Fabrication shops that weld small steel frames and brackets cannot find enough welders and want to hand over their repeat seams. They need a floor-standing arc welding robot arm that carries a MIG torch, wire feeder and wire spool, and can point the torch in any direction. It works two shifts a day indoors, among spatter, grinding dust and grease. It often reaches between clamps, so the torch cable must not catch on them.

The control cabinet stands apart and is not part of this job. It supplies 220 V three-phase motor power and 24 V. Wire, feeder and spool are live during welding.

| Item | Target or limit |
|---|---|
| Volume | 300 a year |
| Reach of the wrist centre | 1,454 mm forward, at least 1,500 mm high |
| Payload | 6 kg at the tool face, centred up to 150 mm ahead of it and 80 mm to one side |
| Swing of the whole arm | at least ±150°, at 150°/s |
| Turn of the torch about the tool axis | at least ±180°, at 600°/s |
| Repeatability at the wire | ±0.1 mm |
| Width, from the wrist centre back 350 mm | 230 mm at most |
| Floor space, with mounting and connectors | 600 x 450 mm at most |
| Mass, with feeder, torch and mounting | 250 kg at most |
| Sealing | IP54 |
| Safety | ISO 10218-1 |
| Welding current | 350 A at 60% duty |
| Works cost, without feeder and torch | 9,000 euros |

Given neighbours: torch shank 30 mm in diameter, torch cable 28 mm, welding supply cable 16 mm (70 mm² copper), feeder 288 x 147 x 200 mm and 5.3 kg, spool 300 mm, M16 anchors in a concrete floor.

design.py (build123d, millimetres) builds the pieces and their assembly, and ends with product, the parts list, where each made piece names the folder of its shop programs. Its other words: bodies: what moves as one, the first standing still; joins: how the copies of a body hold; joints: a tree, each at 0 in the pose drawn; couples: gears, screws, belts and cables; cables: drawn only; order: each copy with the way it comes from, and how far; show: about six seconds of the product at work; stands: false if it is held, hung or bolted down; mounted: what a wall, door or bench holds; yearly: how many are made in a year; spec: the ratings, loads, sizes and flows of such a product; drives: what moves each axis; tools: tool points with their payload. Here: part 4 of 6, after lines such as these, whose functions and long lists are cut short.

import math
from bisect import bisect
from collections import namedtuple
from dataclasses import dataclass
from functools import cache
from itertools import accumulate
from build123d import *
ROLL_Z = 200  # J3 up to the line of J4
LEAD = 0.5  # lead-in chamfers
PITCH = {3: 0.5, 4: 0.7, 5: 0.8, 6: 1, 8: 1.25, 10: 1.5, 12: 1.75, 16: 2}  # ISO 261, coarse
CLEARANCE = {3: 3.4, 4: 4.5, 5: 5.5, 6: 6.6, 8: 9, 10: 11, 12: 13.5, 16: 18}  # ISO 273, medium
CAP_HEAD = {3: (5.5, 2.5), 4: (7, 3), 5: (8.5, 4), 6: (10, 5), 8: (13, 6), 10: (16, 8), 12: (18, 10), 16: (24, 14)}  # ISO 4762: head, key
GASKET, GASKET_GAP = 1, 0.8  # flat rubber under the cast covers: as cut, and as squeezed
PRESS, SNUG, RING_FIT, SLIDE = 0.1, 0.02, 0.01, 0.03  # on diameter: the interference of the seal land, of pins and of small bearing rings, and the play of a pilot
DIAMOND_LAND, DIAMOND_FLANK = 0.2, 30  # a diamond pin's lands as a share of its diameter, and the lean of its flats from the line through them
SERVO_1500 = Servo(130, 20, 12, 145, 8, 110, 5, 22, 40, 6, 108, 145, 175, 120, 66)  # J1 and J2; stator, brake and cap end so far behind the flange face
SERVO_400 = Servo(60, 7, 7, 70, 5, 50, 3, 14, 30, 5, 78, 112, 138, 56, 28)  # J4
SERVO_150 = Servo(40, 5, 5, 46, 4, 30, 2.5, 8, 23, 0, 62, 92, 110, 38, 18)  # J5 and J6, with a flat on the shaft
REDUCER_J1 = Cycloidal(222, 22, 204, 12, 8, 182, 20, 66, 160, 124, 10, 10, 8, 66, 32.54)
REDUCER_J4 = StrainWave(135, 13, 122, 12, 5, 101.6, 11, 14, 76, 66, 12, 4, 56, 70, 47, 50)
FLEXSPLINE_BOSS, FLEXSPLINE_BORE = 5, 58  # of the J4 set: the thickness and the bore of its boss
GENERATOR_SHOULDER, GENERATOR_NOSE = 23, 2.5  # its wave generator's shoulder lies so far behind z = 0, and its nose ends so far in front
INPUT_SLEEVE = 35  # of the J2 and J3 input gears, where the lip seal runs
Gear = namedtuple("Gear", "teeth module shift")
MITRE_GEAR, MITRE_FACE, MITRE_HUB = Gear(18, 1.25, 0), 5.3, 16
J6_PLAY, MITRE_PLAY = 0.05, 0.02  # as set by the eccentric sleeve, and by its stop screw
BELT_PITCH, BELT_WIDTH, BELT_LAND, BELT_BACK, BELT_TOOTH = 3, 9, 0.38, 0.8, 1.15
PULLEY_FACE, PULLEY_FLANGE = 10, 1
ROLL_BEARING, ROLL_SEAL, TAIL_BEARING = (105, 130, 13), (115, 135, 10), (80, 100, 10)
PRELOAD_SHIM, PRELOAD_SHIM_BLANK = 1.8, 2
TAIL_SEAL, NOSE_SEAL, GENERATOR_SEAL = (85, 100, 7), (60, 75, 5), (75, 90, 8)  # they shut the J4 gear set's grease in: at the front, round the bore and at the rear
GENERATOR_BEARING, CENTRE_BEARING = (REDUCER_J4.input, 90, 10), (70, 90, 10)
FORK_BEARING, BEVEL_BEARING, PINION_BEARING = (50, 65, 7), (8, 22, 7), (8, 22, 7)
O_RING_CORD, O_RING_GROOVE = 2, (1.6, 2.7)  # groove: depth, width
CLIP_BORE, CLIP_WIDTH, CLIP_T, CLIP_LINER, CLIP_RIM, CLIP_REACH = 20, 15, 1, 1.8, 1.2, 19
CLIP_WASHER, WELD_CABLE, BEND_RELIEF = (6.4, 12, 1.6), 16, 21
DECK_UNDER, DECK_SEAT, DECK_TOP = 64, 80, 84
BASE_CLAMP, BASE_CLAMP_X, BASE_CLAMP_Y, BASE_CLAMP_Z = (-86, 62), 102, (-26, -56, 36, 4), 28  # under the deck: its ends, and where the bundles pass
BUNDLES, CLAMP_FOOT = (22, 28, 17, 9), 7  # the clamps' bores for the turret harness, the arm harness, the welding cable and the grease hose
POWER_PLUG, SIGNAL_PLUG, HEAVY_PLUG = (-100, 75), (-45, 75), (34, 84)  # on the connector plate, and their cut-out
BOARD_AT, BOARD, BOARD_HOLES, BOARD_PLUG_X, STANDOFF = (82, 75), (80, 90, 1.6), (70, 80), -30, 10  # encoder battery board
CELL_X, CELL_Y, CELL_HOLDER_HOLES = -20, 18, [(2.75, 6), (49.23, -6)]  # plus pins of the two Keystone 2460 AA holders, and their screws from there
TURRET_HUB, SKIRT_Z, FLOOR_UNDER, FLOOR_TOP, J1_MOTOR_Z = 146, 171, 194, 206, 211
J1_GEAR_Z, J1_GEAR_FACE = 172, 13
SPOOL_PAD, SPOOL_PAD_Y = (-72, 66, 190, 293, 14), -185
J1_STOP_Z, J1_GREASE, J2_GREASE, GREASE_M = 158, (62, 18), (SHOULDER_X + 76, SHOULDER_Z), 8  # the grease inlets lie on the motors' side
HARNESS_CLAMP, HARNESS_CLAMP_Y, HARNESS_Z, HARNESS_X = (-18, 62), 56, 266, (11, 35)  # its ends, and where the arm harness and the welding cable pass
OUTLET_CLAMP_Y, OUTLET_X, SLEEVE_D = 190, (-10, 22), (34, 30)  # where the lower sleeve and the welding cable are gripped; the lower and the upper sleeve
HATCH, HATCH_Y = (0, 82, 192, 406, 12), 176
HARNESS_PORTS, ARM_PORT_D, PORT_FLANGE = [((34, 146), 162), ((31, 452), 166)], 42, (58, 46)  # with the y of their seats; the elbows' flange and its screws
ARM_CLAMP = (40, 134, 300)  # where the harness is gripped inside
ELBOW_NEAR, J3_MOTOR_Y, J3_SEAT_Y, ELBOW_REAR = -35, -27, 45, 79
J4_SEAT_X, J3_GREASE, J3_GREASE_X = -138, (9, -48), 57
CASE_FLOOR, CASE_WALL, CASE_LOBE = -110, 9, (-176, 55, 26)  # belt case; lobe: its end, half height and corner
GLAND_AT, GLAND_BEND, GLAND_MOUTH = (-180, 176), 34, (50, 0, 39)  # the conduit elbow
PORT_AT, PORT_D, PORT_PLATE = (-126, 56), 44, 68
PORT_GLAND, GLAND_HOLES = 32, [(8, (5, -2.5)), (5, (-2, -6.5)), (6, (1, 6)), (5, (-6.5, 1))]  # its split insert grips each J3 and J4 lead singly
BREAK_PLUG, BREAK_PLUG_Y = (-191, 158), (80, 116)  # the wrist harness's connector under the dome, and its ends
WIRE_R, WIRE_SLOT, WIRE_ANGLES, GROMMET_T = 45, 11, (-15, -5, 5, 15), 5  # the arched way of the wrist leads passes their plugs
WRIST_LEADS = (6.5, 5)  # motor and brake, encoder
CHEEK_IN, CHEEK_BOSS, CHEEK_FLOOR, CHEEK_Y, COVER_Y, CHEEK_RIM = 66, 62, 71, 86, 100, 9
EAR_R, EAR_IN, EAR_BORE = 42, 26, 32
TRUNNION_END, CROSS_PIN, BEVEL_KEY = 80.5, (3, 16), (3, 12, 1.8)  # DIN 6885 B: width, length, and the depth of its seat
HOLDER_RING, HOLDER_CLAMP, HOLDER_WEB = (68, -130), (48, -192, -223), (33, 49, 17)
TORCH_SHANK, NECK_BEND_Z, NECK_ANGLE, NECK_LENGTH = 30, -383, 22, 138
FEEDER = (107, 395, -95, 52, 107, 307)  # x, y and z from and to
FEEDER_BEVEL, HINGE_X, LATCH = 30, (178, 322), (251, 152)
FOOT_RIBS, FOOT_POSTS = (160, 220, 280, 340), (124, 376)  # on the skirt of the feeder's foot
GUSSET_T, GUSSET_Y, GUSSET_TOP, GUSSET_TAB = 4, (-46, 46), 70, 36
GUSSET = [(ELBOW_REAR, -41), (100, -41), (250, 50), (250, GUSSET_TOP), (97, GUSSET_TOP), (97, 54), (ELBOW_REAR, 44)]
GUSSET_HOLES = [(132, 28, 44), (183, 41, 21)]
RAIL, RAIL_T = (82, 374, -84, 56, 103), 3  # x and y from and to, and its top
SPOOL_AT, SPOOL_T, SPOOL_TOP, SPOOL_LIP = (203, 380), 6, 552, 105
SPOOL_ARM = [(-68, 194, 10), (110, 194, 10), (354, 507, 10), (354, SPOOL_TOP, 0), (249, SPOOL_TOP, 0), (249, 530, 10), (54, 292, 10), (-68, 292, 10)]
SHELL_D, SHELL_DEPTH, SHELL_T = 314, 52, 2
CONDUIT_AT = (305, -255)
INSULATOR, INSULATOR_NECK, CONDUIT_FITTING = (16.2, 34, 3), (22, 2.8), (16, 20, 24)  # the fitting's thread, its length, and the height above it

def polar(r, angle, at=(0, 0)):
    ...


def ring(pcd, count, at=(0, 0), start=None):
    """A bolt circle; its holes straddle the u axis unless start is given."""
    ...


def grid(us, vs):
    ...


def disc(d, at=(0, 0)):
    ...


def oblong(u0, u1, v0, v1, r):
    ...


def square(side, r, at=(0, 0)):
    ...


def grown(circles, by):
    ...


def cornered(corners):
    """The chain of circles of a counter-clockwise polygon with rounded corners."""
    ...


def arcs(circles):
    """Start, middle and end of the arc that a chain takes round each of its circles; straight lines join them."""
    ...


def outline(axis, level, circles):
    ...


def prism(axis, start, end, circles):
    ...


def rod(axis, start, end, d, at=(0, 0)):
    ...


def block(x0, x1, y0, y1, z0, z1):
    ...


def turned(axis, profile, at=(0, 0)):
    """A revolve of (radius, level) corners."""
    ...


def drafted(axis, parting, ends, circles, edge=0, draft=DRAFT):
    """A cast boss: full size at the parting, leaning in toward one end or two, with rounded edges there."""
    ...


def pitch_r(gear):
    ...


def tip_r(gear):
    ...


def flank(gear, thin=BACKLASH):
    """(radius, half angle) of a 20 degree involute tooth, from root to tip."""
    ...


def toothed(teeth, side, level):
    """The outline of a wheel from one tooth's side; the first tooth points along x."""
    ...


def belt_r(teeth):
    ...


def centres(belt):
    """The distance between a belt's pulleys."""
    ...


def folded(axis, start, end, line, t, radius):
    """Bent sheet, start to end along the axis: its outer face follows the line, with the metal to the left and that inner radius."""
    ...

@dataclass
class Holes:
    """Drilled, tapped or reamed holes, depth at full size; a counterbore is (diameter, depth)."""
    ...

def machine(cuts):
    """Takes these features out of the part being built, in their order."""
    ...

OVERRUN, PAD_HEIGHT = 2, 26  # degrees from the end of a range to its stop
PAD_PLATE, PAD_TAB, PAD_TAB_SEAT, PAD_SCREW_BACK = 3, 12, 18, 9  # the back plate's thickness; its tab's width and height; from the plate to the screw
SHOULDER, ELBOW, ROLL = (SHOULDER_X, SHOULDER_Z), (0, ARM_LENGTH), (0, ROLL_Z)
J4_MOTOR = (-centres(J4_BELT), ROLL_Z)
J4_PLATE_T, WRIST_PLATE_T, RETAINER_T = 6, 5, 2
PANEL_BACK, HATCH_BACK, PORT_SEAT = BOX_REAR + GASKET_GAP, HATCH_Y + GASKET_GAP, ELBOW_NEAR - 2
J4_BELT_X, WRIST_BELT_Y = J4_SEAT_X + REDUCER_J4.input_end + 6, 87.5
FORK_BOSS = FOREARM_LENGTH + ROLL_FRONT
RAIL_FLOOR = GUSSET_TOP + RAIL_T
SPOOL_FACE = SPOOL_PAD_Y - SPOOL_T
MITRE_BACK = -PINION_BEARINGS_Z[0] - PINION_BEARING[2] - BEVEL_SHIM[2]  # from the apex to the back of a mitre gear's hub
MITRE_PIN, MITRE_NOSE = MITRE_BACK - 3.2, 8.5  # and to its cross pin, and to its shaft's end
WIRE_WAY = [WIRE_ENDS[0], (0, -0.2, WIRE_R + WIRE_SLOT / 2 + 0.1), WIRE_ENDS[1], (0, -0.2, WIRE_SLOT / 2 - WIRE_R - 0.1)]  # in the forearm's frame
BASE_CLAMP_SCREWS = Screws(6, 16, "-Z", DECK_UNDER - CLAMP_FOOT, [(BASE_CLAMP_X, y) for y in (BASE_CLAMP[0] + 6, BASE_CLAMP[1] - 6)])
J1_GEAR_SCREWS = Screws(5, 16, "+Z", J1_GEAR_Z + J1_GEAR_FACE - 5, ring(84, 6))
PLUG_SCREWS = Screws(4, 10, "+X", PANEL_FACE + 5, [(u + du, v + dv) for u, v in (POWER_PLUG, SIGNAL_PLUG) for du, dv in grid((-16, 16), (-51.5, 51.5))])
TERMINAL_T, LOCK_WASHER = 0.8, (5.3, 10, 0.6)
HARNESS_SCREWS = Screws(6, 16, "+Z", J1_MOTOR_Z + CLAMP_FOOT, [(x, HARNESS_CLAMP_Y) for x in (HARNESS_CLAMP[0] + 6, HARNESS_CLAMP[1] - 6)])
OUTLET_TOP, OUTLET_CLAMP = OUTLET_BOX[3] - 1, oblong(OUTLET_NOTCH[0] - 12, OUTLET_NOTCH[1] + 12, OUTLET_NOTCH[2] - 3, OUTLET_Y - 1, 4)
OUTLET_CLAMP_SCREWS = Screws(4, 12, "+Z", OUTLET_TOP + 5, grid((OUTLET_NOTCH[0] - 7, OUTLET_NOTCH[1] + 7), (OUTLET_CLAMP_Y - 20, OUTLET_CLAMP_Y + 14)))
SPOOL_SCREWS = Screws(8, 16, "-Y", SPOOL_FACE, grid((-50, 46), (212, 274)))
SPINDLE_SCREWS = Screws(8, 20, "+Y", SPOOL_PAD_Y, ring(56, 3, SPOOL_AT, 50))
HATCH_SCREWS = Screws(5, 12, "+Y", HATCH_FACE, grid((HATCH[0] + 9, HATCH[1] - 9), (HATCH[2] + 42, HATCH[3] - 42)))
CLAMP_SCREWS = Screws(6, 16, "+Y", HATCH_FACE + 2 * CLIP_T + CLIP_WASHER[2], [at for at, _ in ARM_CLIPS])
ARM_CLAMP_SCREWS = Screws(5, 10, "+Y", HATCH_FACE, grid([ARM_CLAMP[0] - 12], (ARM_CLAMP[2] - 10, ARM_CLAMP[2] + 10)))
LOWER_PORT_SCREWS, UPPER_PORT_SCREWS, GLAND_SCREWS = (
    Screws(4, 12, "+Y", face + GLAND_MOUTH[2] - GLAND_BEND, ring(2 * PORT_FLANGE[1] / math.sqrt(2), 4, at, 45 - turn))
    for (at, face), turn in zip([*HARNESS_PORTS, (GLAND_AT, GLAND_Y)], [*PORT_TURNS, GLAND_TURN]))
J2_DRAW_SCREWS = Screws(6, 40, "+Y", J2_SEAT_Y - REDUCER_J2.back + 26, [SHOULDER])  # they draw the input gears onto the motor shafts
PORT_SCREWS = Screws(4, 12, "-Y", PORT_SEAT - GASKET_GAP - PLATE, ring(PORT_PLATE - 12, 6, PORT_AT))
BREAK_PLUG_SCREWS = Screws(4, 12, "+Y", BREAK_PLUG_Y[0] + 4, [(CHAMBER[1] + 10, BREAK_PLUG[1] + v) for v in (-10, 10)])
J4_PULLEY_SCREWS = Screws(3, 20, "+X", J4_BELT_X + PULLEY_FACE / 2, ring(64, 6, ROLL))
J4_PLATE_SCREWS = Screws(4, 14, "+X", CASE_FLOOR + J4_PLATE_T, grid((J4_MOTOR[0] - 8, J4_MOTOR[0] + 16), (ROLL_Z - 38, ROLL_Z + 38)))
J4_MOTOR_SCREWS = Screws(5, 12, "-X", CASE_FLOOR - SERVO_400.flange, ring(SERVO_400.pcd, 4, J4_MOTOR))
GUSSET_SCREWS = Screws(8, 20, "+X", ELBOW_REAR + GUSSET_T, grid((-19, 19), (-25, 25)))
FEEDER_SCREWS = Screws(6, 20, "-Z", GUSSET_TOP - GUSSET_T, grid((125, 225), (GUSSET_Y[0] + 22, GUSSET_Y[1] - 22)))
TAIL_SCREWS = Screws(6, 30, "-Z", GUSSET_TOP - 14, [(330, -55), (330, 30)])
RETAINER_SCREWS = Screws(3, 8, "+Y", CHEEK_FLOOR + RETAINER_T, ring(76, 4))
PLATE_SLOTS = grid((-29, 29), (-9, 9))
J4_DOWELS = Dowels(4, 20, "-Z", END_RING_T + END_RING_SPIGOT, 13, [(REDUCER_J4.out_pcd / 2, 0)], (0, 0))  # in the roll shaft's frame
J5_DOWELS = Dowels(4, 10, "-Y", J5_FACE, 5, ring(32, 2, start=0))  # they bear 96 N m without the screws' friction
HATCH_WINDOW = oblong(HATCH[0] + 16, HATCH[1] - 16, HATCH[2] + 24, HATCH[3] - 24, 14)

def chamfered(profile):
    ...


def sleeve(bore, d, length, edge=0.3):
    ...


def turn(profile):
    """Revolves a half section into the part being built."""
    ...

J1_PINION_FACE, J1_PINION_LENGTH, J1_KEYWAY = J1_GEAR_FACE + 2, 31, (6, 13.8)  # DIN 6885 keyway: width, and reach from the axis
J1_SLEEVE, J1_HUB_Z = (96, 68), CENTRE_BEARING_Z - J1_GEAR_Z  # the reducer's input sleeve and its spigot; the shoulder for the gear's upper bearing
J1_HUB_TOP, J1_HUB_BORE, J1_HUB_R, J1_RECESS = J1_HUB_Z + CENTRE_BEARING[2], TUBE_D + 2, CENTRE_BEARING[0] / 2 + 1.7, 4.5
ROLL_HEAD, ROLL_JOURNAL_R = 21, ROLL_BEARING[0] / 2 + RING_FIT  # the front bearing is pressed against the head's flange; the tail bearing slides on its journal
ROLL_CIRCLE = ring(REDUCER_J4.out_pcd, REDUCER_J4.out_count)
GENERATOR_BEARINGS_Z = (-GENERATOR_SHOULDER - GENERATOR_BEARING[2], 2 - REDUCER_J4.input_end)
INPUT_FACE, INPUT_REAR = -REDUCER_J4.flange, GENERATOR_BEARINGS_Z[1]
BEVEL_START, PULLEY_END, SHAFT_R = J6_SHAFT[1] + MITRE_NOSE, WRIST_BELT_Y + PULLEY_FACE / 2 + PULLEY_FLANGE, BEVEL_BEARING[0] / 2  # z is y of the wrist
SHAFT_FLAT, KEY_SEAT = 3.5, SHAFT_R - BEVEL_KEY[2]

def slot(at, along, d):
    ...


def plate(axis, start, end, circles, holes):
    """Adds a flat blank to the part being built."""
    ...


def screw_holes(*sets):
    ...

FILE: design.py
def make_hatch_gasket():
    with BuildPart() as gasket:
        plate("Y", HATCH_Y, HATCH_Y + GASKET, oblong(*HATCH), [HATCH_WINDOW, *screw_holes(HATCH_SCREWS, CLAMP_SCREWS)])
    return gasket.part


def make_cable_plate_gasket():
    with BuildPart() as gasket:
        plate("Y", PORT_SEAT - GASKET, PORT_SEAT, disc(PORT_PLATE, PORT_AT), [disc(PORT_D, PORT_AT), *screw_holes(PORT_SCREWS)])
    return gasket.part


WIRE_HOLES = [(WRIST_LEADS[k % 2], polar(WIRE_R, 90 + angle)) for k, angle in enumerate(WIRE_ANGLES)]
GROMMET_X = FORK_BOSS + ROLL_HEAD


def make_wrist_lead_grommet():  # it grips the moving end of the coil; a knife slit to each hole lets the leads in
    with BuildPart() as grommet:
        plate("X", GROMMET_X - GROMMET_T, GROMMET_X, grown(WIRE_WAY, 0.2), [disc(d, at) for d, at in WIRE_HOLES])
    return grommet.part


def make_bearing_retainer():  # it also shuts the ways to the eccentric's set screws
    with BuildPart() as retainer:
        plate("Y", CHEEK_FLOOR, CHEEK_FLOOR + RETAINER_T, disc(94), [*screw_holes(RETAINER_SCREWS), disc(FORK_BEARING[1] - 5)])
    return retainer.part


GENERATOR_SPACER_Z = (INPUT_REAR + GENERATOR_BEARING[2], GENERATOR_BEARINGS_Z[0])


def make_generator_spacer():
    with BuildPart() as spacer:
        plate("Z", *GENERATOR_SPACER_Z, disc(GENERATOR_BEARING[0] + 6), [disc(GENERATOR_BEARING[0] + 0.3)])
    return spacer.part


def make_preload_shim():
    with BuildPart() as shim:
        plate("Z", 0, PRELOAD_SHIM, disc(TAIL_SEAL[0]), [disc(TAIL_BEARING[0] + 0.3)])
    return shim.part


BELT_TAKE_UP = 3  # length of the slots
J4_PLATE_CUTS = [J4_MOTOR_SCREWS.tapped("Motor", CASE_FLOOR, through=J4_PLATE_T)]


def make_j4_motor_plate():
    u, v = J4_MOTOR
    with BuildPart() as mount:
        plate("X", CASE_FLOOR, CASE_FLOOR + J4_PLATE_T, oblong(u - 35, u + 35, v - 44.5, v + 44.5, 20),
              [disc(SERVO_400.pilot + 0.3, J4_MOTOR), *(slot(p, BELT_TAKE_UP, CLEARANCE[4]) for p in J4_PLATE_SCREWS.points)])
        machine(J4_PLATE_CUTS)
    return mount.part


WRIST_PLATE_CUTS = [Holes("Motor", "+Z", WRIST_PLATE_T, ring(SERVO_150.pcd, 4), SERVO_150.m, WRIST_PLATE_T, "tap", True)]


def make_wrist_motor_plate():
    with BuildPart() as mount:
        plate("Z", 0, WRIST_PLATE_T, oblong(-37, 37, -20.5, 20.5, 6), [disc(SERVO_150.pilot + 0.3), *(slot(p, BELT_TAKE_UP, CLEARANCE[4]) for p in PLATE_SLOTS)])
        machine(WRIST_PLATE_CUTS)
    return mount.part


def gusset(side):
    """A triangular web, with a flange bent inward against the elbow and a tab bent inward under the rail."""
    y, t = GUSSET_Y[side > 0], GUSSET_T
    bend = 2 * t
    with BuildPart() as part:
        with BuildSketch(Plane.XZ.offset(-y)):
            Polygon(*GUSSET, align=None)
            for u, v, d in GUSSET_HOLES:
                with Locations((u, v)):
                    Circle(d / 2, mode=Mode.SUBTRACT)
        extrude(amount=t * side, dir=(0, -1, 0))
        add([block(0, ELBOW_REAR + bend, -99, 99, -99, 99), block(0, 300, -99, 99, GUSSET_TOP - bend, 99)], mode=Mode.SUBTRACT)
        flange = [(ELBOW_REAR + bend + 1, y), (ELBOW_REAR, y), (ELBOW_REAR, side * 4)]
        add(folded("Z", GUSSET[0][1], GUSSET[-1][1], flange[::side], t, t))
        tab = [(y, GUSSET_TOP - bend - 1), (y, GUSSET_TOP), (y - side * GUSSET_TAB, GUSSET_TOP)]
        add(folded("X", GUSSET[4][0], GUSSET[3][0], tab[::side], t, t))
        add([rod("X", 70, 90, CLEARANCE[GUSSET_SCREWS.m], p) for p in GUSSET_SCREWS.points], mode=Mode.SUBTRACT)
        add([rod("Z", 60, 80, CLEARANCE[FEEDER_SCREWS.m], p) for p in FEEDER_SCREWS.points], mode=Mode.SUBTRACT)
    return part.part


def make_near_gusset():
    return gusset(-1)


def make_far_gusset():
    return gusset(1)


def make_feeder_rail():
    x0, x1, y0, y1, top = RAIL
    with BuildPart() as rail:
        add(folded("X", x0, x1, [(y0, top), (y0, GUSSET_TOP), (y1, GUSSET_TOP), (y1, top)], RAIL_T, RAIL_T))
        add([rod("Z", 60, 80, CLEARANCE[FEEDER_SCREWS.m], p) for p in FEEDER_SCREWS.points + TAIL_SCREWS.points], mode=Mode.SUBTRACT)
    return rail.part


def make_spool_bracket():
    bend, (x0, x1) = 2 * SPOOL_T, (SPOOL_ARM[4][0], SPOOL_ARM[3][0])
    with BuildPart() as bracket:
        plate("Y", SPOOL_FACE, SPOOL_PAD_Y, cornered(SPOOL_ARM), screw_holes(SPOOL_SCREWS, SPINDLE_SCREWS))
        add(block(x0 - 1, x1 + 1, -300, 0, SPOOL_TOP - bend, SPOOL_TOP + 1), mode=Mode.SUBTRACT)
        add(folded("X", x0, x1, [(SPOOL_PAD_Y, SPOOL_TOP - bend - 1), (SPOOL_PAD_Y, SPOOL_TOP), (SPOOL_PAD_Y - SPOOL_LIP, SPOOL_TOP)], SPOOL_T, SPOOL_T))
        add(rod("Z", SPOOL_TOP - 10, SPOOL_TOP + 1, INSULATOR_NECK[0] + 0.4, CONDUIT_AT), mode=Mode.SUBTRACT)
    return bracket.part


SHELL_CORNER, SHELL_DRAFT = 16, 3
SHELL_CUTS = [Holes("Spindle screws", "+Z", SHELL_T, ring(56, 3, start=50), CLEARANCE[SPINDLE_SCREWS.m], SHELL_T, through=True)]


def shell_form(inset, top=SHELL_DEPTH):
    """The spool shell's outside, or with inset its inside; z runs from the bracket outward."""
    slope = math.tan(math.radians(SHELL_DRAFT))
    return drafted("Z", top, inset, disc(SHELL_D - 2 * inset + 2 * (top - SHELL_DEPTH) * slope), edge=SHELL_CORNER - inset, draft=SHELL_DRAFT)


def make_spool_shell():
    with BuildPart() as shell:
        add(shell_form(0))
        add(shell_form(SHELL_T), mode=Mode.SUBTRACT)
        machine(SHELL_CUTS)
    return shell.part


def make_battery_board():
    with BuildPart() as board:
        Box(*BOARD, align=(Align.CENTER, Align.CENTER, Align.MIN))
        with GridLocations(*BOARD_HOLES, 2, 2):
            Hole(1.6)
        with Locations((CELL_X, CELL_Y), (CELL_X, -CELL_Y)), Locations(*CELL_HOLDER_HOLES):
            Hole(1.3)
    return board.part


# ================================================================ bought: screws, bearings, seals
@cache
def make_cap_screw(m, length):
    d, key = CAP_HEAD[m]
    tip = min(0.12 * m, 0.6)
    with BuildPart() as screw:
        turn(chamfered([(0, -length), (m / 2, -length, tip), (m / 2, 0), (d / 2, 0), (d / 2, m, m / 10), (0, m)]))
        with BuildSketch(Plane.XY.offset(m)):
            RegularPolygon(key / 2, 6, major_radius=False)
        extrude(amount=-0.55 * m, mode=Mode.SUBTRACT)
    return screw.part


def make_hex_bolt(m, length, across):
    with BuildPart() as bolt:
        turn(chamfered([(0, -length), (m / 2, -length, 0.12 * m), (m / 2, 0), (0, 0)]))
        add(hexagon(across, 0, 0.7 * m))
    return bolt.part


@cache
def make_set_screw(m, length):
    with BuildPart() as screw:
        turn(chamfered([(0, -length), (m / 2, -length, m / 6), (m / 2, 0), (0, 0)]))
        with BuildSketch():
            RegularPolygon(m / 4, 6, major_radius=False)
        extrude(amount=-min(length, m) / 2, mode=Mode.SUBTRACT)
    return screw.part


@cache
def make_ring(bore, d, length):
    """A washer, spacer, bearing ring or, without a bore, a pin."""
    with BuildPart() as part:
        turn(sleeve(bore, d, length, 0.2) if bore else chamfered([(0, 0), (d / 2, 0, 0.2), (d / 2, length, 0.2), (0, length)]))
    return part.part


@cache
def make_diamond_pin(d, length, reach):
    """A round shank, and a head of that reach with two lands along y, which leaves a hole free to stray along x."""
    r, shank, land = (d - SLIDE) / 2, length - reach, DIAMOND_LAND * d / 2
    tip = math.sqrt(r ** 2 - land ** 2) + land / math.tan(math.radians(DIAMOND_FLANK))
    waist = tip * math.tan(math.radians(DIAMOND_FLANK))
    with BuildPart() as pin:
        turn(chamfered([(0, 0), (d / 2, 0, 0.2), (d / 2, shank), (r, shank), (r, length, LEAD), (0, length)]))
        with BuildSketch(Plane.XY.offset(shank)):
            Circle(d)
            Polygon((waist, 0), (0, tip), (-waist, 0), (0, -tip), mode=Mode.SUBTRACT)
        extrude(amount=reach, mode=Mode.SUBTRACT)
    return pin.part


def raceway(size, play=0):
    """The groove in the inner ring's outside, in which the rolling elements run"""
    bore, d, width = size
    r, deep = bore / 2 + 0.16 * (d - bore) + play, 0.04 * (d - bore)
    return [(r, width / 2 - 2 * deep), (r - deep, width / 2 - deep), (r - deep, width / 2 + deep), (r, width / 2 + 2 * deep)]


@cache
def make_inner_ring(size):
    bore, _, width = size
    r = raceway(size)[0][0]
    with BuildPart() as part:
        turn(chamfered([(bore / 2, 0, 0.2), (r, 0, 0.2), *raceway(size), (r, width, 0.2), (bore / 2, width, 0.2)]))
    return part.part


@cache
def make_outer_ring(size):
    """With its rolling elements and seals, which lie below the faces."""
    bore, d, width = size
    race = raceway(size, 0.02)
    inner, shield = race[0][0], d / 2 - 0.16 * (d - bore)
    with BuildPart() as part:
        turn(chamfered([(inner, 0.4), (shield, 0.4), (shield, 0), (d / 2, 0, 0.2), (d / 2, width, 0.2), (shield, width), (shield, width - 0.4), (inner, width - 0.4),
                        *race[::-1]]))
    return part.part


@cache
def make_lip_seal(size):
    """The air side lies on z = 0."""
    r, rim, width = size[0] / 2, size[1] / 2, size[2]
    k = min(1, width / 4)  # the narrowest seals have a finer section
    with BuildPart() as seal:
        turn([(r + 0.6 * k, 0), (rim, 0), (rim, width), (rim - 1.3 * k, width), (rim - 1.3 * k, 1.5 * k), (r + 2.2 * k, 1.5 * k), (r + 2.2 * k, width - k),
              (r + 0.8 * k, width - k), (r, width - 2 * k), (r + 0.6 * k, width - 3.2 * k)])
    return seal.part


@cache
def make_o_ring(pilot):
    """Stretched into the groove of a pilot of that diameter, before the bore squeezes it."""
    with BuildPart() as o_ring:
        Torus((pilot - O_RING_GROOVE[0]) / 2, O_RING_CORD / 2)
    return o_ring.part


def groove(pilot, z):
    depth, width = O_RING_GROOVE
    add(turned("Z", [(pilot / 2 - depth, z - width / 2), (pilot / 2 + 1, z - width / 2), (pilot / 2 + 1, z + width / 2), (pilot / 2 - depth, z + width / 2)]),
        mode=Mode.SUBTRACT)


def drill(points, d, start, end):
    add([rod("Z", start, end, d, p) for p in points], mode=Mode.SUBTRACT)


def hexagon(across, start, end):
    return Solid.extrude(Face(Wire.make_polygon([(*polar(across / math.sqrt(3), 60 * k), start) for k in range(6)])), (0, 0, end - start))


def threads(points, m, start, end, male=False, pitch=None):
    return [{"male": male, "d": m, "pitch": pitch or PITCH[m], "from": [*p, start], "to": [*p, end]} for p in points]


@cache
def make_shim(bore, d, t):
    """Or a lock washer."""
    with BuildPart() as shim:
        add(rod("Z", 0, t, d))
        drill([(0, 0)], bore, 0, t)
    return shim.part


def make_key():
    width, length, _ = BEVEL_KEY
    with BuildPart() as key:
        Box(length, width, width, align=(Align.CENTER, Align.CENTER, Align.MIN))
        chamfer(edges().filter_by(Axis.X), 0.2)
    return key.part


@cache
def make_stop_pad(stops):
    with BuildPart() as pad:
        with Locations((0, -PAD_PLATE)):
            Box(stops.reach[1] - stops.reach[0], stops.pad, PAD_HEIGHT, align=(Align.CENTER, Align.MAX, Align.MIN))
        fillet(edges().filter_by(Axis.Z).group_by(Axis.Y)[0], 2)
    return pad.part


@cache
def make_stop_plate(stops):
    with BuildPart() as back:
        Box(stops.reach[1] - stops.reach[0], PAD_PLATE, PAD_HEIGHT, align=(Align.CENTER, Align.MAX, Align.MIN))
        with BuildSketch(Plane.XY.offset(PAD_TAB_SEAT)):
            Rectangle(PAD_TAB, PAD_SCREW_BACK, align=(Align.CENTER, Align.MIN))
            with Locations((0, PAD_SCREW_BACK)):
                Circle(PAD_TAB / 2)
                Circle(CLEARANCE[stops.screws.m] / 2, mode=Mode.SUBTRACT)
        extrude(amount=PAD_PLATE)
    return back.part


@cache
def make_insulator():
    """A shoulder washer; its neck points to -z."""
    (bore, d, t), (neck, reach) = INSULATOR, INSULATOR_NECK
    with BuildPart() as washer:
        turn(chamfered([(bore / 2, -reach), (neck / 2, -reach, 0.3), (neck / 2, 0), (d / 2, 0), (d / 2, t, LEAD), (bore / 2, t)]))
    return washer.part


@cache
def make_grease_plug():
    with BuildPart() as plug:
        turn(chamfered([(0, -8), (GREASE_M / 2, -8, LEAD), (GREASE_M / 2, 0), (6.5, 0), (6.5, 3, LEAD), (0, 3)]))
        add(hexagon(4, -2, 3), mode=Mode.SUBTRACT)
    return plug.part


@cache
def make_eye_bolt():  # DIN 580 M10
    with BuildPart() as eye:
        turn(chamfered([(0, -17), (5, -17, LEAD), (5, 0), (12, 0), (11, 8), (0, 8)]))
        with Locations(Location((0, 0, 22.5), (90, 0, 0))):
            Torus(17.5, 5)
    return eye.part


@cache
def make_sealing_cap():
    with BuildPart() as cap:
        turn(chamfered([(0, 0), (EAR_BORE / 2, 0), (EAR_BORE / 2, 4, LEAD), (EAR_BORE / 2 - 2, 4), (EAR_BORE / 2 - 2, 1.5), (0, 1.5)]))
    return cap.part


def gland_body(thread, reach, across, height):
    """Adds a gland to the part being built; its thread points to -z from the seat."""
    add([rod("Z", -reach, height * 0.5, thread), hexagon(across, 0, 5), hexagon(across, height * 0.4, height * 0.8), drafted("Z", height * 0.7, height, disc(across - 1), edge=3)])


GLAND_HEIGHT = 22


def make_motor_cable_gland():
    with BuildPart() as gland:
        gland_body(PORT_GLAND, 10, 36, GLAND_HEIGHT)
        drill([(0, 0)], PORT_GLAND - 7, -10, GLAND_HEIGHT - 10)
        for d, at in GLAND_HOLES:
            drill([at], d, 0, GLAND_HEIGHT)
    return gland.part


def make_conduit_fitting():
    """Its mouth is flared for the wire."""
    thread, reach, height = CONDUIT_FITTING
    with BuildPart() as fitting:
        gland_body(thread, reach, 24, height)
        add(turned("Z", [(0, -reach), (6.5, -reach), (4.5, 5 - reach), (4.5, height), (0, height)]), mode=Mode.SUBTRACT)
    return fitting.part

@cache
def make_conduit_elbow():
    """Its flange and seal seat on z = 0 and its mouth points to +x. Its two halves close round the finished harness, but are drawn in one piece"""
    mouth, _, height = GLAND_MOUTH
    foot = height - GLAND_BEND
    with BuildPart() as elbow:
        with BuildSketch(Plane.XY.offset(foot)):
            Circle(19)
            Circle(15.5, mode=Mode.SUBTRACT)
        revolve(axis=Axis((GLAND_BEND, 0, foot), (0, 1, 0)), revolution_arc=90)
        add(rod("X", GLAND_BEND, mouth, 43, (0, height)))
        add(prism("Z", 0, foot, square(PORT_FLANGE[0], 7)))
        drill(grid(*[(-PORT_FLANGE[1] / 2, PORT_FLANGE[1] / 2)] * 2), CLEARANCE[LOWER_PORT_SCREWS.m], 0, foot)
        add([rod("Z", 0, foot, 31), rod("X", GLAND_BEND, mouth, 31, (0, height))], mode=Mode.SUBTRACT)
    return elbow.part


@cache
def make_lock_nut(thread, across, height=4.5):
    with BuildPart() as nut:
        add(hexagon(across, 0, height))
        drill([(0, 0)], thread, 0, height)
    return nut.part


@cache
def make_standoff():
    with BuildPart() as standoff:
        add([hexagon(5.5, 0, STANDOFF), rod("Z", -4, 0, 3)])
        drill([(0, 0)], 3, STANDOFF - 7, STANDOFF)
    return standoff.part


CLIP_R = CLIP_BORE / 2 + CLIP_LINER  # inside the band
CLIP_CENTRE = (CLIP_REACH, CLIP_R + CLIP_T)


@cache
def make_cable_clamp():
    """A P-clip's band, with its two legs screwed shut; the cable runs along y."""
    half = CLIP_WIDTH / 2
    with BuildPart() as clip:
        add([prism("Z", 0, 2 * CLIP_T, oblong(-half, CLIP_REACH + 3, -half, half, 3)), rod("Y", -half, half, 2 * (CLIP_R + CLIP_T), CLIP_CENTRE)])
        add(rod("Y", -half, half, 2 * CLIP_R, CLIP_CENTRE), mode=Mode.SUBTRACT)
        drill([(0, 0)], CLIP_WASHER[0], 0, 2 * CLIP_T)
    return clip.part


@cache
def make_cable_clamp_liner():
    """Its rounded rims cover the band's edges."""
    half, end, rim = CLIP_WIDTH / 2, CLIP_WIDTH / 2 + CLIP_RIM, CLIP_R + CLIP_T - 0.1
    with BuildPart() as liner:
        add(turned("Y", [(CLIP_BORE / 2, -end), (rim, -end), (rim, -half), (CLIP_R, -half), (CLIP_R, half), (rim, half), (rim, end), (CLIP_BORE / 2, end)], CLIP_CENTRE))
        fillet(edges().filter_by(GeomType.CIRCLE).group_by(SortBy.RADIUS)[0], 1.5)
    return liner.part


# Clamp blocks are split through their bores and lined with rubber, but drawn in one piece
def make_base_clamp():
    (y0, y1), x = BASE_CLAMP, BASE_CLAMP_X
    with BuildPart() as clamp:
        add([block(x - 7, x + 7, y0, y1, BASE_CLAMP_SCREWS.level, DECK_UNDER), prism("X", x - 5, x + 5, oblong(y0 + 12, y1 - 12, BASE_CLAMP_Z - 18, DECK_UNDER, 4))])
        add([rod("X", x - 5, x + 5, d, (y, BASE_CLAMP_Z)) for y, d in zip(BASE_CLAMP_Y, BUNDLES)], mode=Mode.SUBTRACT)
        drill(BASE_CLAMP_SCREWS.points, CLEARANCE[BASE_CLAMP_SCREWS.m], BASE_CLAMP_SCREWS.level, DECK_UNDER)
    return clamp.part


def make_harness_clamp():
    (x0, x1), floor, y = HARNESS_CLAMP, J1_MOTOR_Z, HARNESS_CLAMP_Y
    with BuildPart() as clamp:
        add([block(x0, x1, y - 7, y + 7, floor, HARNESS_SCREWS.level), prism("Y", y - 5, y + 5, oblong(x0 + 12, x1 - 12, floor, HARNESS_Z + 20, 4))])
        add([rod("Y", y - 5, y + 5, d, (x, HARNESS_Z)) for x, d in zip(HARNESS_X, BUNDLES[1:])], mode=Mode.SUBTRACT)
        drill(HARNESS_SCREWS.points, CLEARANCE[HARNESS_SCREWS.m], floor, HARNESS_SCREWS.level)
    return clamp.part


OUTLET_MOUTH = OUTLET_TOP + 18


def make_outlet_clamp():
    """It covers the notch in the outlet box."""
    with BuildPart() as clamp:
        add([prism("Z", OUTLET_TOP, OUTLET_CLAMP_SCREWS.level, OUTLET_CLAMP),
             prism("Z", OUTLET_TOP, OUTLET_MOUTH, [(x, OUTLET_CLAMP_Y, d / 2 + 4) for x, d in zip(OUTLET_X, (SLEEVE_D[0], WELD_CABLE))])])
        for x, d in zip(OUTLET_X, (SLEEVE_D[0], WELD_CABLE)):
            drill([(x, OUTLET_CLAMP_Y)], d, OUTLET_TOP, OUTLET_MOUTH)
        drill(OUTLET_CLAMP_SCREWS.points, CLEARANCE[OUTLET_CLAMP_SCREWS.m], OUTLET_TOP, OUTLET_CLAMP_SCREWS.level)
    return clamp.part


def make_arm_clamp():
    x, y, z = ARM_CLAMP
    with BuildPart() as clamp:
        add([prism("Z", z - 6, z + 6, oblong(x - 18, x + 18, y - 18, HATCH_BACK, 4)), block(x - 18, x, HATCH_BACK - 12, HATCH_BACK, z - 16, z + 16)])
        drill([(x, y)], BUNDLES[1], z - 6, z + 6)
        add([rod("Y", HATCH_BACK - 10, HATCH_BACK, ARM_CLAMP_SCREWS.m, p) for p in ARM_CLAMP_SCREWS.points], mode=Mode.SUBTRACT)
    return clamp.part


def make_wrist_connector():
    """Plug and socket, mated, on the socket's foot; each half grips its four leads"""
    (u, v), (foot, top) = BREAK_PLUG, BREAK_PLUG_Y
    with BuildPart() as connector:
        add([prism("Y", foot, top, square(26, 4, BREAK_PLUG)), prism("Y", foot + 14, top - 14, square(30, 5, BREAK_PLUG)),
             prism("Y", foot, BREAK_PLUG_SCREWS.level, oblong(u, BREAK_PLUG_SCREWS.points[0][0] + 6, v - 15, v + 15, 4))])
        add([rod("Y", foot, top, CLEARANCE[BREAK_PLUG_SCREWS.m], p) for p in BREAK_PLUG_SCREWS.points], mode=Mode.SUBTRACT)
    return connector.part


TERMINAL_MOUTH = (11.3, 0, 2)


@cache
def make_ring_terminal():
    """The wire leaves along x."""
    mouth, _, height = TERMINAL_MOUTH
    with BuildPart() as terminal:
        add([rod("Z", 0, TERMINAL_T, 9.5), block(0, 7, -1.7, 1.7, 0, TERMINAL_T), rod("X", 6.5, mouth, 2 * height - 0.1, (0, height))])
        add([rod("Z", 0, TERMINAL_T, 5.3), rod("X", 6.5, mouth, 2.4, (0, height))], mode=Mode.SUBTRACT)
    return terminal.part


@cache
def make_heavy_connector():
    """A bulkhead housing with its insert and locking lever."""
    w, h = HEAVY_PLUG
    with BuildPart() as connector:
        add([prism("Z", 0, 5, oblong(-21.5, 21.5, -57, 57, 4)), prism("Z", 5, 28, oblong(-20, 20, -46, 46, 4)),
             prism("Z", -22, 0, oblong(-w / 2 + 1, w / 2 - 1, -h / 2 + 1, h / 2 - 1, 3))])
        add(prism("Z", 14, 28, oblong(-17, 17, -43, 43, 2)), mode=Mode.SUBTRACT)
        add([rod("Z", 14, 24, 2.5, p) for p in grid((-7, 7), range(-33, 34, 6))])
        add(prism("X", 20, 23, oblong(-30, 30, 12, 34, 5)))
        drill(grid((-16, 16), (-51.5, 51.5)), CLEARANCE[PLUG_SCREWS.m], 0, 5)
    return connector.part


def make_weld_socket():
    with BuildPart() as socket:
        turn([(0, -26), (6, -26), (6, -14), (12, -14), (12, 0), (19, 0), (19, 6), (16, 20), (6.5, 20), (6.5, 2), (0, 2)])
    return socket.part


def make_bulkhead(plugged):
    """A push-in fitting for 8 mm hose."""
    with BuildPart() as fitting:
        add([rod("Z", -16, 18, 14), hexagon(17, 0, 6)])
        drill([(0, 0)], 8, -17, 2 if plugged else 19)
        if plugged:
            add(rod("Z", 18, 28, 10))
    return fitting.part


DRAIN_FITTING = 18


def make_drain_fitting():  # a key in its bore screws it in
    with BuildPart() as fitting:
        turn(chamfered([(2, -7), (GREASE_M / 2, -7, LEAD), (GREASE_M / 2, 0), (6.5, 0), (6.5, DRAIN_FITTING, 1), (4, DRAIN_FITTING), (4, 4), (2, 4)]))
        add(hexagon(5, -2, 4), mode=Mode.SUBTRACT)
    return fitting.part


@cache
def make_drain_plug():
    with BuildPart() as plug:
        turn(chamfered([(0, -8), (4.05, -8, LEAD), (4.05, 0), (5.5, 0), (5.5, 2), (0, 2)]))
    return plug.part


# ================================================================ bought: servo motors
# The flange face lies on z = 0, the shaft points to +z, its key or flat to +x, and the sockets to -y, or to +y on the small motors.
SHAFT_THREAD = 16


def motor_section(servo):
    """Square, with a flute at each corner for the screws."""
    half, flute = servo.frame / 2, CAP_HEAD[servo.m][0] / 2 + 1.5
    reach = servo.pcd / 2 / math.sqrt(2) - flute
    corners = [(half, -reach, 1.5), (half, reach, 1.5), (reach, reach, flute), (reach, half, 1.5), (-reach, half, 1.5), (-reach, reach, flute),
               (-half, reach, 1.5), (-half, -reach, 1.5), (-reach, -reach, flute), (-reach, -half, 1.5), (reach, -half, 1.5), (reach, -reach, flute)]
    return cornered([(u, v, r * 0.8) for u, v, r in corners])


@cache
def make_servo_stator(servo):
    with BuildPart() as stator:
        add([prism("Z", -servo.flange, 0, square(servo.frame, servo.corner)), prism("Z", -servo.stator, -servo.flange, motor_section(servo))])
        turn(chamfered([(0, 0), ((servo.pilot - SLIDE) / 2, 0), ((servo.pilot - SLIDE) / 2, servo.pilot_length, LEAD), (0, servo.pilot_length)]))
        if servo.frame > 100:  # cooling grooves
            lines = [(-servo.frame / 2, k) for k in (-30, -15, 15, 30)]
            drill([p for u, v in lines for p in ((u, v), (-u, v), (v, u), (v, -u))], 5, -servo.stator, -servo.flange - 6)
        drill(ring(servo.pcd, 4), CLEARANCE[servo.m], -servo.flange, 0)
        drill([(0, 0)], servo.rotor + 1, -servo.stator + 6, -servo.flange - 8)
        drill([(0, 0)], servo.shaft + 0.04, -servo.stator, servo.pilot_length)
    return stator.part


@cache
def make_servo_rotor(servo):
    with BuildPart() as rotor:
        turn(chamfered([(0, -servo.brake - 6), (servo.shaft / 2, -servo.brake - 6), (servo.shaft / 2, -servo.stator + 6.1), (servo.rotor / 2, -servo.stator + 6.1),
                        (servo.rotor / 2, -servo.flange - 8.1),
                        (servo.shaft / 2, -servo.flange - 8.1), (servo.shaft / 2, servo.shaft_length, LEAD), (0, servo.shaft_length)]))
        if servo.key:  # DIN 6885 A
            add(prism("X", 0, servo.shaft / 2 + servo.key * 0.42, [(0, z, (servo.key - SLIDE) / 2) for z in (servo.pilot_length + 7, servo.shaft_length - 5)]))
        else:
            add(block(SHAFT_FLAT, 9, -9, 9, servo.pilot_length + 1, servo.shaft_length), mode=Mode.SUBTRACT)
        if servo.frame > 100:  # DIN 332 centre thread
            drill([(0, 0)], J2_DRAW_SCREWS.m, servo.shaft_length - SHAFT_THREAD, servo.shaft_length)
    return rotor.part


@cache
def make_servo_brake(servo):
    with BuildPart() as brake:
        add(prism("Z", -servo.brake, -servo.stator, motor_section(servo)))
        drill([(0, 0)], servo.shaft + 0.04, -servo.brake, -servo.stator)
        if servo.frame > 50:  # sunk tie screws, beside the flutes
            far, near = ([side * k * servo.frame for side in (-1, 1)] for k in (0.44, 0.26))
            ties, head = grid(far, near) + grid(near, far), servo.frame / 18
            drill(ties, 1.15 * head, -servo.brake, -servo.brake + 4)
            with Locations(*((*p, -servo.brake) for p in ties)):
                add(rod("Z", 0.3, 4, head))
                add(hexagon(0.45 * head, 0, 2.5), mode=Mode.SUBTRACT)
    return brake.part


def sockets(servo):
    """(x, y, z) of the mouths of the power and encoder sockets."""
    if servo.frame < 50:
        return [(x, 5, -servo.cap - 5) for x in (-8, 8)]
    reach = servo.frame / 2 + servo.frame / 6
    return [(0, -reach, -(servo.stator + servo.brake) / 2), (0, -reach, -(servo.brake + servo.cap) / 2)]


@cache
def make_servo_encoder(servo):
    with BuildPart() as encoder:
        add(drafted("Z", -servo.brake, -servo.cap, disc(servo.cap_d), edge=servo.frame / 20))
        drill([(0, 0)], servo.shaft + 2, -servo.brake - 8, -servo.brake)
        for x, y, z in sockets(servo):  # keyed sockets with their plugs, which are angled on the small motor
            if servo.frame < 50:
                add(block(x - 5, x + 5, -y, y, z - 5, -servo.cap))
        if servo.frame > 50:
            (_, y, power), (_, _, signal), d = *sockets(servo), servo.frame / 6
            add([block(-d * 0.7, d * 0.7, -servo.frame / 2 - d / 4, -servo.frame / 2, signal - d / 2, power + d * 0.6),
                 block(-d * 0.7, d * 0.7, -servo.frame / 2, 0, signal - d / 2, -servo.brake)])
            add([rod("Y", y, -servo.frame / 2, d * k, (0, z)) for k, z in ((1.1, power), (0.85, signal))])
            drill([(0, 0)], servo.shaft + 2, -servo.brake - 8, -servo.brake)
    return encoder.part


# ================================================================ bought: reducers
def carrier_rear(unit):
    return -unit.back + 14


@cache
def make_cycloidal_case(unit):
    r, race = (unit.body - SLIDE) / 2, unit.carrier / 2 + 0.05
    with BuildPart() as case:
        turn(chamfered([(race, -unit.back), (r, -unit.back, 1), (r, 0), (unit.od / 2, 0, LEAD), (unit.od / 2, unit.flange, LEAD), (r, unit.flange),
                        (r, unit.front - 9, LEAD), (race, unit.front - 9),
                        (race, unit.flange - 3), (race + 4, unit.flange - 3), (race + 4, 3), (race, 3)]))
        groove(unit.body, -6)
        drill(ring(unit.pcd, unit.count), CLEARANCE[unit.m], 0, unit.flange)
    return case.part


@cache
def make_cycloidal_carrier(unit):
    """With the three spur gears on its crankshafts."""
    r, rear = (unit.carrier - SLIDE) / 2, carrier_rear(unit)
    sun = 39 if unit is REDUCER_J1 else 15
    planet = (r - sun - 2) / 2
    with BuildPart() as carrier:
        turn(chamfered([(unit.bore / 2, rear), (r, rear), (r, 3.05), (r + 4, 3.05), (r + 4, unit.flange - 3.05), (r, unit.flange - 3.05), (r, unit.front, LEAD),
                        (unit.bore / 2, unit.front, LEAD)]))
        for p in ring(2 * (sun + 0.3 + planet), 3, start=90):
            add([rod("Z", rear - 9, rear - 1, 2 * planet, p), rod("Z", rear - 11, rear, planet * 0.7, p)])
        drill(ring(unit.out_pcd, unit.out_count), unit.out_m, unit.front - 18, unit.front)
        drill([(unit.out_pcd / 2, 0)], unit.dowel, unit.front - 11, unit.front)
        if unit is REDUCER_J1:
            drill([(0, 0)], unit.bore + 10, rear + 10, rear + 20.05)  # race of the input sleeve
    return carrier.part


J1_SLEEVE_TOP = TURRET_HUB - J1_GEAR_Z


def make_j1_input_sleeve():
    rear, (d, spigot) = carrier_rear(REDUCER_J1), J1_SLEEVE
    with BuildPart() as part:
        turn(chamfered([(J1_HUB_BORE / 2, J1_SLEEVE_TOP - 4), ((spigot - SLIDE) / 2, J1_SLEEVE_TOP - 4, LEAD), ((spigot - SLIDE) / 2, J1_SLEEVE_TOP), (d / 2, J1_SLEEVE_TOP),
                        (d / 2, J1_SLEEVE_TOP + 8.5), (39, J1_SLEEVE_TOP + 8.5), (39, rear - 0.05),
                        (REDUCER_J1.bore / 2 - 0.02, rear - 0.05), (REDUCER_J1.bore / 2 - 0.02, rear + 10.05), (37.9, rear + 10.05), (37.9, rear + 20),
                        (J1_HUB_BORE / 2, rear + 20)]))
        drill(J1_GEAR_SCREWS.points, J1_GEAR_SCREWS.m, J1_SLEEVE_TOP, J1_SLEEVE_TOP + 8.5)
    return part.part


@cache
def make_input_gear(unit, motor_face):
    """It slides onto the motor's keyed shaft and is drawn against its end; motor_face is measured from the reducer's seat."""
    start, end, rear, hole = motor_face + 7, motor_face + SERVO_1500.shaft_length, carrier_rear(unit), CLEARANCE[J2_DRAW_SCREWS.m] / 2
    step = rear - 11.5
    with BuildPart() as gear:
        turn(chamfered([(11, start, LEAD), (INPUT_SLEEVE / 2, start, 1.5), (INPUT_SLEEVE / 2, step), (14.98, step), (14.98, rear + 12), (hole, rear + 12), (hole, end),
                        (11, end)]))
        add(block(0, J1_KEYWAY[1], -3, 3, start, end), mode=Mode.SUBTRACT)
    return gear.part


@cache
def make_wave_housing(unit):
    r = (unit.body - SLIDE) / 2
    hub = unit.input / 2 + 0.03
    with BuildPart() as housing:
        turn(chamfered([(hub, -unit.flange), (unit.od / 2, -unit.flange, LEAD), (unit.od / 2, 0), (r, 0), (r, unit.length, 1), (unit.output / 2 + 0.03, unit.length),
                        (unit.output / 2 + 0.03, unit.length - 4),
                        (unit.output / 2 + 4, unit.length - 4), (unit.output / 2 + 4, 1), (hub, 1)]))
        drill(ring(unit.pcd, unit.count), CLEARANCE[unit.m], -unit.flange, 0)
    return housing.part


@cache
def make_wave_output(unit):
    """Flexspline and output ring."""
    r, cup = (unit.output - SLIDE) / 2, unit.front - 12
    with BuildPart() as output:
        turn(chamfered([(r + 2, 1.05), (r + 3.98, 1.05), (r + 3.98, unit.length - 4.05), (r, unit.length - 4.05), (r, unit.front, LEAD), (0, unit.front), (0, cup), (r + 2, cup)]))
        drill(ring(unit.out_pcd, unit.out_count), unit.out_m, unit.front - 11.5, unit.front)
        drill(J5_DOWELS.points, J5_DOWELS.d, unit.front - J5_DOWELS.reach - 1, unit.front)
    return output.part


@cache
def make_wave_generator(unit):
    r, cam = unit.input / 2, unit.output / 2 + 1.9
    with BuildPart() as generator:
        turn(chamfered([(0, -unit.input_end), (r, -unit.input_end, LEAD), (r, 1.05), (cam, 1.05), (cam, 11), (0, 11)]))
        add(block(SHAFT_FLAT, 9, -9, 9, -unit.input_end, -unit.flange - 0.5), mode=Mode.SUBTRACT)
    return generator.part


FLEXSPLINE_WALL = 0.8


def make_circular_spline(unit):
    with BuildPart() as spline:
        turn(chamfered([(unit.body / 2 + 0.05, -unit.flange), ((unit.od - SLIDE) / 2, -unit.flange, LEAD), ((unit.od - SLIDE) / 2, 0, LEAD), (unit.body / 2 + 0.05, 0)]))
        drill(ring(unit.pcd, unit.count), CLEARANCE[unit.m], -unit.flange, 0)
    return spline.part


def make_flexspline(unit):
    r, boss, floor = unit.body / 2, (unit.output - SLIDE) / 2, unit.length - FLEXSPLINE_WALL
    with BuildPart() as cup:
        turn(chamfered([(r - FLEXSPLINE_WALL, -unit.flange), (r, -unit.flange), (r, unit.length, 1), (boss, unit.length), (boss, unit.front, LEAD),
                        (FLEXSPLINE_BORE / 2, unit.front), (FLEXSPLINE_BORE / 2, unit.front - FLEXSPLINE_BOSS),
                        (boss, unit.front - FLEXSPLINE_BOSS), (boss, floor), (r - FLEXSPLINE_WALL, floor, LEAD)]))
        drill(ROLL_CIRCLE, CLEARANCE[unit.out_m], 0, unit.front)
        drill(J4_DOWELS.points, J4_DOWELS.d, 0, unit.front)
    return cup.part


def make_hollow_generator(unit):
    """The cam with its ball race, on a hollow shaft that has a ground seal land on each side of it."""
    cam = unit.body / 2 - FLEXSPLINE_WALL - 0.05
    with BuildPart() as generator:
        turn(chamfered([(unit.bore / 2, -unit.input_end), (unit.input / 2, -unit.input_end, LEAD), (unit.input / 2, -GENERATOR_SHOULDER),
                        (GENERATOR_SEAL[0] / 2, -GENERATOR_SHOULDER, 0.8), (GENERATOR_SEAL[0] / 2, -unit.flange), (cam, -unit.flange), (cam, -4, LEAD),
                        (NOSE_SEAL[0] / 2, -4), (NOSE_SEAL[0] / 2, GENERATOR_NOSE, 1), (unit.bore / 2, GENERATOR_NOSE)]))
        drill(ring(64, 6), J4_PULLEY_SCREWS.m, -unit.input_end, -unit.input_end + 10)
    return generator.part


# ================================================================ bought: belts, pulleys, bevel gears
def hub_d(teeth, bore):
    return max(15 if teeth < 30 else 18, 2 * bore - 2)


@cache
def make_pulley(teeth, bore, hub, m=3, key=0, driven=False):
    """z = 0 is the middle of the belt; the hub reaches so far toward -z, with a set screw of size m toward +x. A driven pulley has no outer flange, so the belt slides on."""
    r, half, d = belt_r(teeth) - BELT_LAND, PULLEY_FACE / 2, hub_d(teeth, bore)
    with BuildPart() as pulley:
        with BuildSketch(Plane.XY.offset(-half)):
            Circle(r)
            with PolarLocations(r - 0.3, teeth):
                Circle(0.95, mode=Mode.SUBTRACT)
        extrude(amount=PULLEY_FACE)
        add([rod("Z", side * half, side * (half + PULLEY_FLANGE), 2 * r + 4) for side in ((-1,) if driven else (-1, 1))])
        if hub:
            turn([(0, -hub), (bore / 2 + 1.2, -hub), (d / 2, -hub + 0.4), (d / 2, -half), (0, -half)])
            add(rod("X", 0, d if set_screw_z(hub) else r + 1, m, (0, set_screw_z(hub))), mode=Mode.SUBTRACT)
        else:
            shaft_end = J4_SEAT_X + REDUCER_J4.input_end - J4_BELT_X
            add(rod("Z", shaft_end - 2, -half, REDUCER_J4.input + 5))
            drill([(0, 0)], REDUCER_J4.input, shaft_end - 2, shaft_end)
            drill(ring(64, 6), CLEARANCE[J4_PULLEY_SCREWS.m], -20, 20)
        drill([(0, 0)], bore, -20, 20)
        if key:
            add(block(0, bore / 2 + key * 0.46, -key / 2, key / 2, -20, 20), mode=Mode.SUBTRACT)
    return pulley.part


def set_screw_z(hub):
    """In the middle of the hub or, where that is too short, under the belt."""
    flange = PULLEY_FACE / 2 + PULLEY_FLANGE
    return -(hub + flange) / 2 if hub > flange + 4 else 0


@cache
def make_belt(belt):
    """From the driven pulley at the origin to the motor's on +x."""
    c = centres(belt)
    line = [(0, 0, belt_r(belt.large)), (c, 0, belt_r(belt.small))]
    (start, _, end), (back, _, front) = arcs(grown(line, -BELT_LAND + 0.02))
    with BuildPart() as part:
        with BuildSketch(Plane.XY.offset(-BELT_WIDTH / 2)):
            add(Face(outline("Z", 0, grown(line, BELT_BACK)), [outline("Z", 0, grown(line, -BELT_LAND + 0.02))]))
            for a, b in ((Vector(*end), Vector(*back)), (Vector(*front), Vector(*start))):
                along = (b - a).normalized()
                inward = Vector(-along.Y, along.X)
                places = [a + along * s for s in range(12, int((b - a).length) - 10, BELT_PITCH)]
                add([Face(Wire.make_polygon([p + along * s + inward * h for s, h in ((-1.1, -0.2), (1.1, -0.2), (0.5, BELT_TOOTH), (-0.5, BELT_TOOTH))]))
                     for p in places])
        extrude(amount=BELT_WIDTH)
    return part.part


@cache
def make_mitre_gear():
    """Straight teeth that point at the origin; the hub lies toward +z, with a cross pin along x."""
    gear = MITRE_GEAR
    r = z = pitch_r(gear)
    cone, angle = math.hypot(r, z), math.atan2(r, z)
    spur = Gear(gear.teeth / math.cos(angle), gear.module, 0)  # on the back cone
    heel = lambda q: (q * math.cos(angle), z - (q - pitch_r(spur)) * math.sin(angle))
    side = [(heel(q)[0] * z / heel(q)[1], a / math.cos(angle)) for q, a in flank(spur, MITRE_PLAY / 2)]
    tip, root = heel(tip_r(spur) - 0.03), heel(flank(spur)[0][0] - 0.1)
    toe = lambda p: tuple(c * (1 - MITRE_FACE / cone) for c in p)
    with BuildPart() as wheel:
        add(Solid.make_loft([toothed(gear.teeth, [(q * k, a) for q, a in side], z * k) for k in (0.5, 1.3)], ruled=True))
        add(turned("Z", [(0, toe(root)[1]), toe(root), toe(tip), tip, root, (0, root[1])]), mode=Mode.INTERSECT)
        add(rod("Z", root[1], MITRE_BACK, MITRE_HUB))
        drill([(0, 0)], 2 * SHAFT_R - SNUG, 0, MITRE_BACK)
        add(rod("X", -MITRE_HUB, MITRE_HUB, CROSS_PIN[0], (0, MITRE_PIN)), mode=Mode.SUBTRACT)
    return wheel.part


# ================================================================ bought: torch, on the wrist's axis
NECK_AXIS = Pos(0, 0, NECK_BEND_Z) * Rot(0, -NECK_ANGLE, 0)  # its -z runs down the neck to the contact tip
SENSOR_Z, BOOT_Z, BLOCK_Z, NECK_Z = -246, -286, -322, -345


def make_torch_shank():
    with BuildPart() as shank:
        turn(chamfered([(3, SENSOR_Z), (17, SENSOR_Z), (17, HOLDER_CLAMP[2], 1), (TORCH_SHANK / 2, HOLDER_CLAMP[2]), (TORCH_SHANK / 2, HOLDER_CLAMP[1] + 4),
                        (13, HOLDER_CLAMP[1] + 4), (13, -170, 1), (3, -170)]))
        add([hexagon(25.8, HOLDER_CLAMP[1] + 6, -174), rod("X", -22, -10, 12, (0, SENSOR_Z + 10))])
    return shank.part


def make_shock_sensor():
    with BuildPart() as sensor:
        turn(chamfered([(3, BOOT_Z), (21, BOOT_Z, 1), (21, BOOT_Z + 7), (20, BOOT_Z + 8), (21, BOOT_Z + 9), (21, SENSOR_Z, 2), (3, SENSOR_Z)]))
    return sensor.part


def make_sensor_boot():
    with BuildPart() as boot:
        turn([(8.3, BOOT_Z - 20), (12, BOOT_Z - 20), (16, BOOT_Z - 15), (14, BOOT_Z - 12), (19, BOOT_Z - 8), (19, BOOT_Z), (8.3, BOOT_Z)])
    return boot.part


def make_neck_clamp():
    with BuildPart() as clamp:
        turn(chamfered([(3, NECK_Z), (18, NECK_Z, 1), (18, BLOCK_Z, 1), (9, BLOCK_Z), (9, BOOT_Z), (3, BOOT_Z)]))
        add([prism("Z", NECK_Z + 3, BLOCK_Z - 3, oblong(10, 25, -7, 7, 2)), rod("X", -20, -10, 10, (0, BLOCK_Z - 8))])
    return clamp.part


def make_torch_neck():
    with BuildPart() as neck:
        with BuildLine(Plane.XZ):
            FilletPolyline((0, NECK_Z), (0, NECK_BEND_Z), polar(56, NECK_ANGLE - 90, (0, NECK_BEND_Z)), radius=80)
        with BuildSketch(Plane.XY.offset(NECK_Z)):
            Circle(9.5)
            Circle(3, mode=Mode.SUBTRACT)
        sweep()
    return neck.part


def make_tip_holder():
    with BuildPart() as holder:
        turn([(0.7, -NECK_LENGTH + 2), (2, -NECK_LENGTH + 2), (4, -NECK_LENGTH + 10), (4, -108), (6.5, -108), (6.5, -90), (8.5, -90), (8.5, -78), (10.5, -78),
              (10.5, -56), (0.7, -56)])
    return holder.part


def make_gas_nozzle():
    with BuildPart() as nozzle:
        turn([(7, -NECK_LENGTH), (8.2, -NECK_LENGTH), (10, -NECK_LENGTH + 14), (10, -78), (8.5, -78), (8.5, -NECK_LENGTH + 14)])
    return nozzle.part


# ================================================================ bought: wire feeder, in the elbow's frame
FEEDER_WALL, ROLLS = 1.5, grid((195, 250), (ROLL_Z - 15, ROLL_Z + 15))
FEEDER_INLETS = {"wire inlet": (22, ROLL), "current socket": (24, (30, 176)), "control socket": (14, (12, 146)), "gas inlet": (10, (34, 146))}  # at the rear
FEEDER_BORES, SENSOR_SOCKET = {"wire inlet": 3, "gas inlet": 5}, (14, (-40, 135))
FEEDER_BUSHES = [(FEEDER[0], FEEDER[0] + 10, *SENSOR_SOCKET), *((FEEDER[1], FEEDER[1] - 10, *inlet) for inlet in FEEDER_INLETS.values())]  # threaded
FEEDER_SPLIT = FEEDER[2] + FEEDER_BEVEL + 18  # the hinge line of the lid


def feeder_box(inset):
    y0, y1, z0, z1 = FEEDER[2:]
    corners = [(y0, z0, 2), (y1, z0, 2), (y1, z1, 5), (y0 + FEEDER_BEVEL, z1, 5), (y0, z1 - FEEDER_BEVEL, 5)]
    return grown(cornered(corners), -inset)


def make_feeder_case():
    x0, x1, y0, _, z0, z1 = FEEDER
    with BuildPart() as case:
        add(prism("X", x0, x1, feeder_box(0)))
        add(block(x0, x1, y0, FEEDER_SPLIT, z0, z1), mode=Mode.SUBTRACT)
        add([prism("X", x, x + FEEDER_WALL, feeder_box(FEEDER_WALL)) for x in (x0, x1 - FEEDER_WALL)])
        add(block(x0, x1, y0 + 4, FEEDER_SPLIT, z0, z0 + FEEDER_WALL))
        add(prism("X", x0 + FEEDER_WALL, x1 - FEEDER_WALL, feeder_box(FEEDER_WALL)), mode=Mode.SUBTRACT)
        add(rod("X", x0, x0 + 5, 22, ROLL), mode=Mode.SUBTRACT)
        for start, end, d, at in FEEDER_BUSHES:
            add(rod("X", start, end, d + 5, at))
            add(rod("X", start, end, d, at), mode=Mode.SUBTRACT)
    return case.part


def make_feeder_lid():
    x0, x1, y0, y1, z0, z1 = FEEDER
    with BuildPart() as lid:
        add(prism("X", x0, x1, feeder_box(0)))
        add([prism("X", x0, x1, feeder_box(FEEDER_WALL)), block(x0, x1, FEEDER_SPLIT - 0.5, y1, z0, z1), block(x0, x1, y0 + FEEDER_WALL, y1, z0, z0 + 3)],
            mode=Mode.SUBTRACT)
    return lid.part


@cache
def make_feeder_hinge():
    with BuildPart() as hinge:
        add([prism("Z", 0, 4, oblong(-14, 14, -17, 17, 3)), rod("X", -14, 14, 7, (0, 4))])
        drill(grid((-8, 8), (-11, 11)), 5, 2.5, 4)
    return hinge.part


def make_feeder_latch():
    with BuildPart() as latch:
        add(prism("Z", 0, 3, oblong(-13.5, 13.5, -23, 23, 3)))
        add(prism("Z", 1, 3, oblong(-9, 9, -18, 0, 2)), mode=Mode.SUBTRACT)
        add(prism("Z", 3, 5, oblong(-9, 9, 4, 18, 2)))
    return latch.part


def make_feeder_foot():
    """The insulating base, with brass inserts."""
    x0, x1, _, _, z0, _ = FEEDER
    with BuildPart() as foot:
        add(prism("Z", RAIL_FLOOR, z0, oblong(x0 + 6, x1 - 4, RAIL[2] + 7, RAIL[3] - 5.5, 5)))
        add([prism("Z", RAIL_FLOOR, z0 - 4, oblong(u, u + 72, -66, 40, 6)) for u in (140, 240)], mode=Mode.SUBTRACT)
        skirt = RAIL[2] - 1
        add([block(*FOOT_POSTS, skirt - 7, RAIL[2] + 12, z0 - 3, z0), block(*FOOT_POSTS, skirt - 2, skirt, z0 - 13, z0)])
        add([block(x - 1.5, x + 1.5, skirt - 7, skirt, z0 - 13, z0) for x in FOOT_RIBS])
        add([prism("Z", z0 - 18, z0, oblong(x - 7, x + 7, skirt - 8, skirt, 3)) for x in FOOT_POSTS])
        drill(FEEDER_SCREWS.points + TAIL_SCREWS.points, FEEDER_SCREWS.m, RAIL_FLOOR, RAIL_FLOOR + 16)
    return foot.part
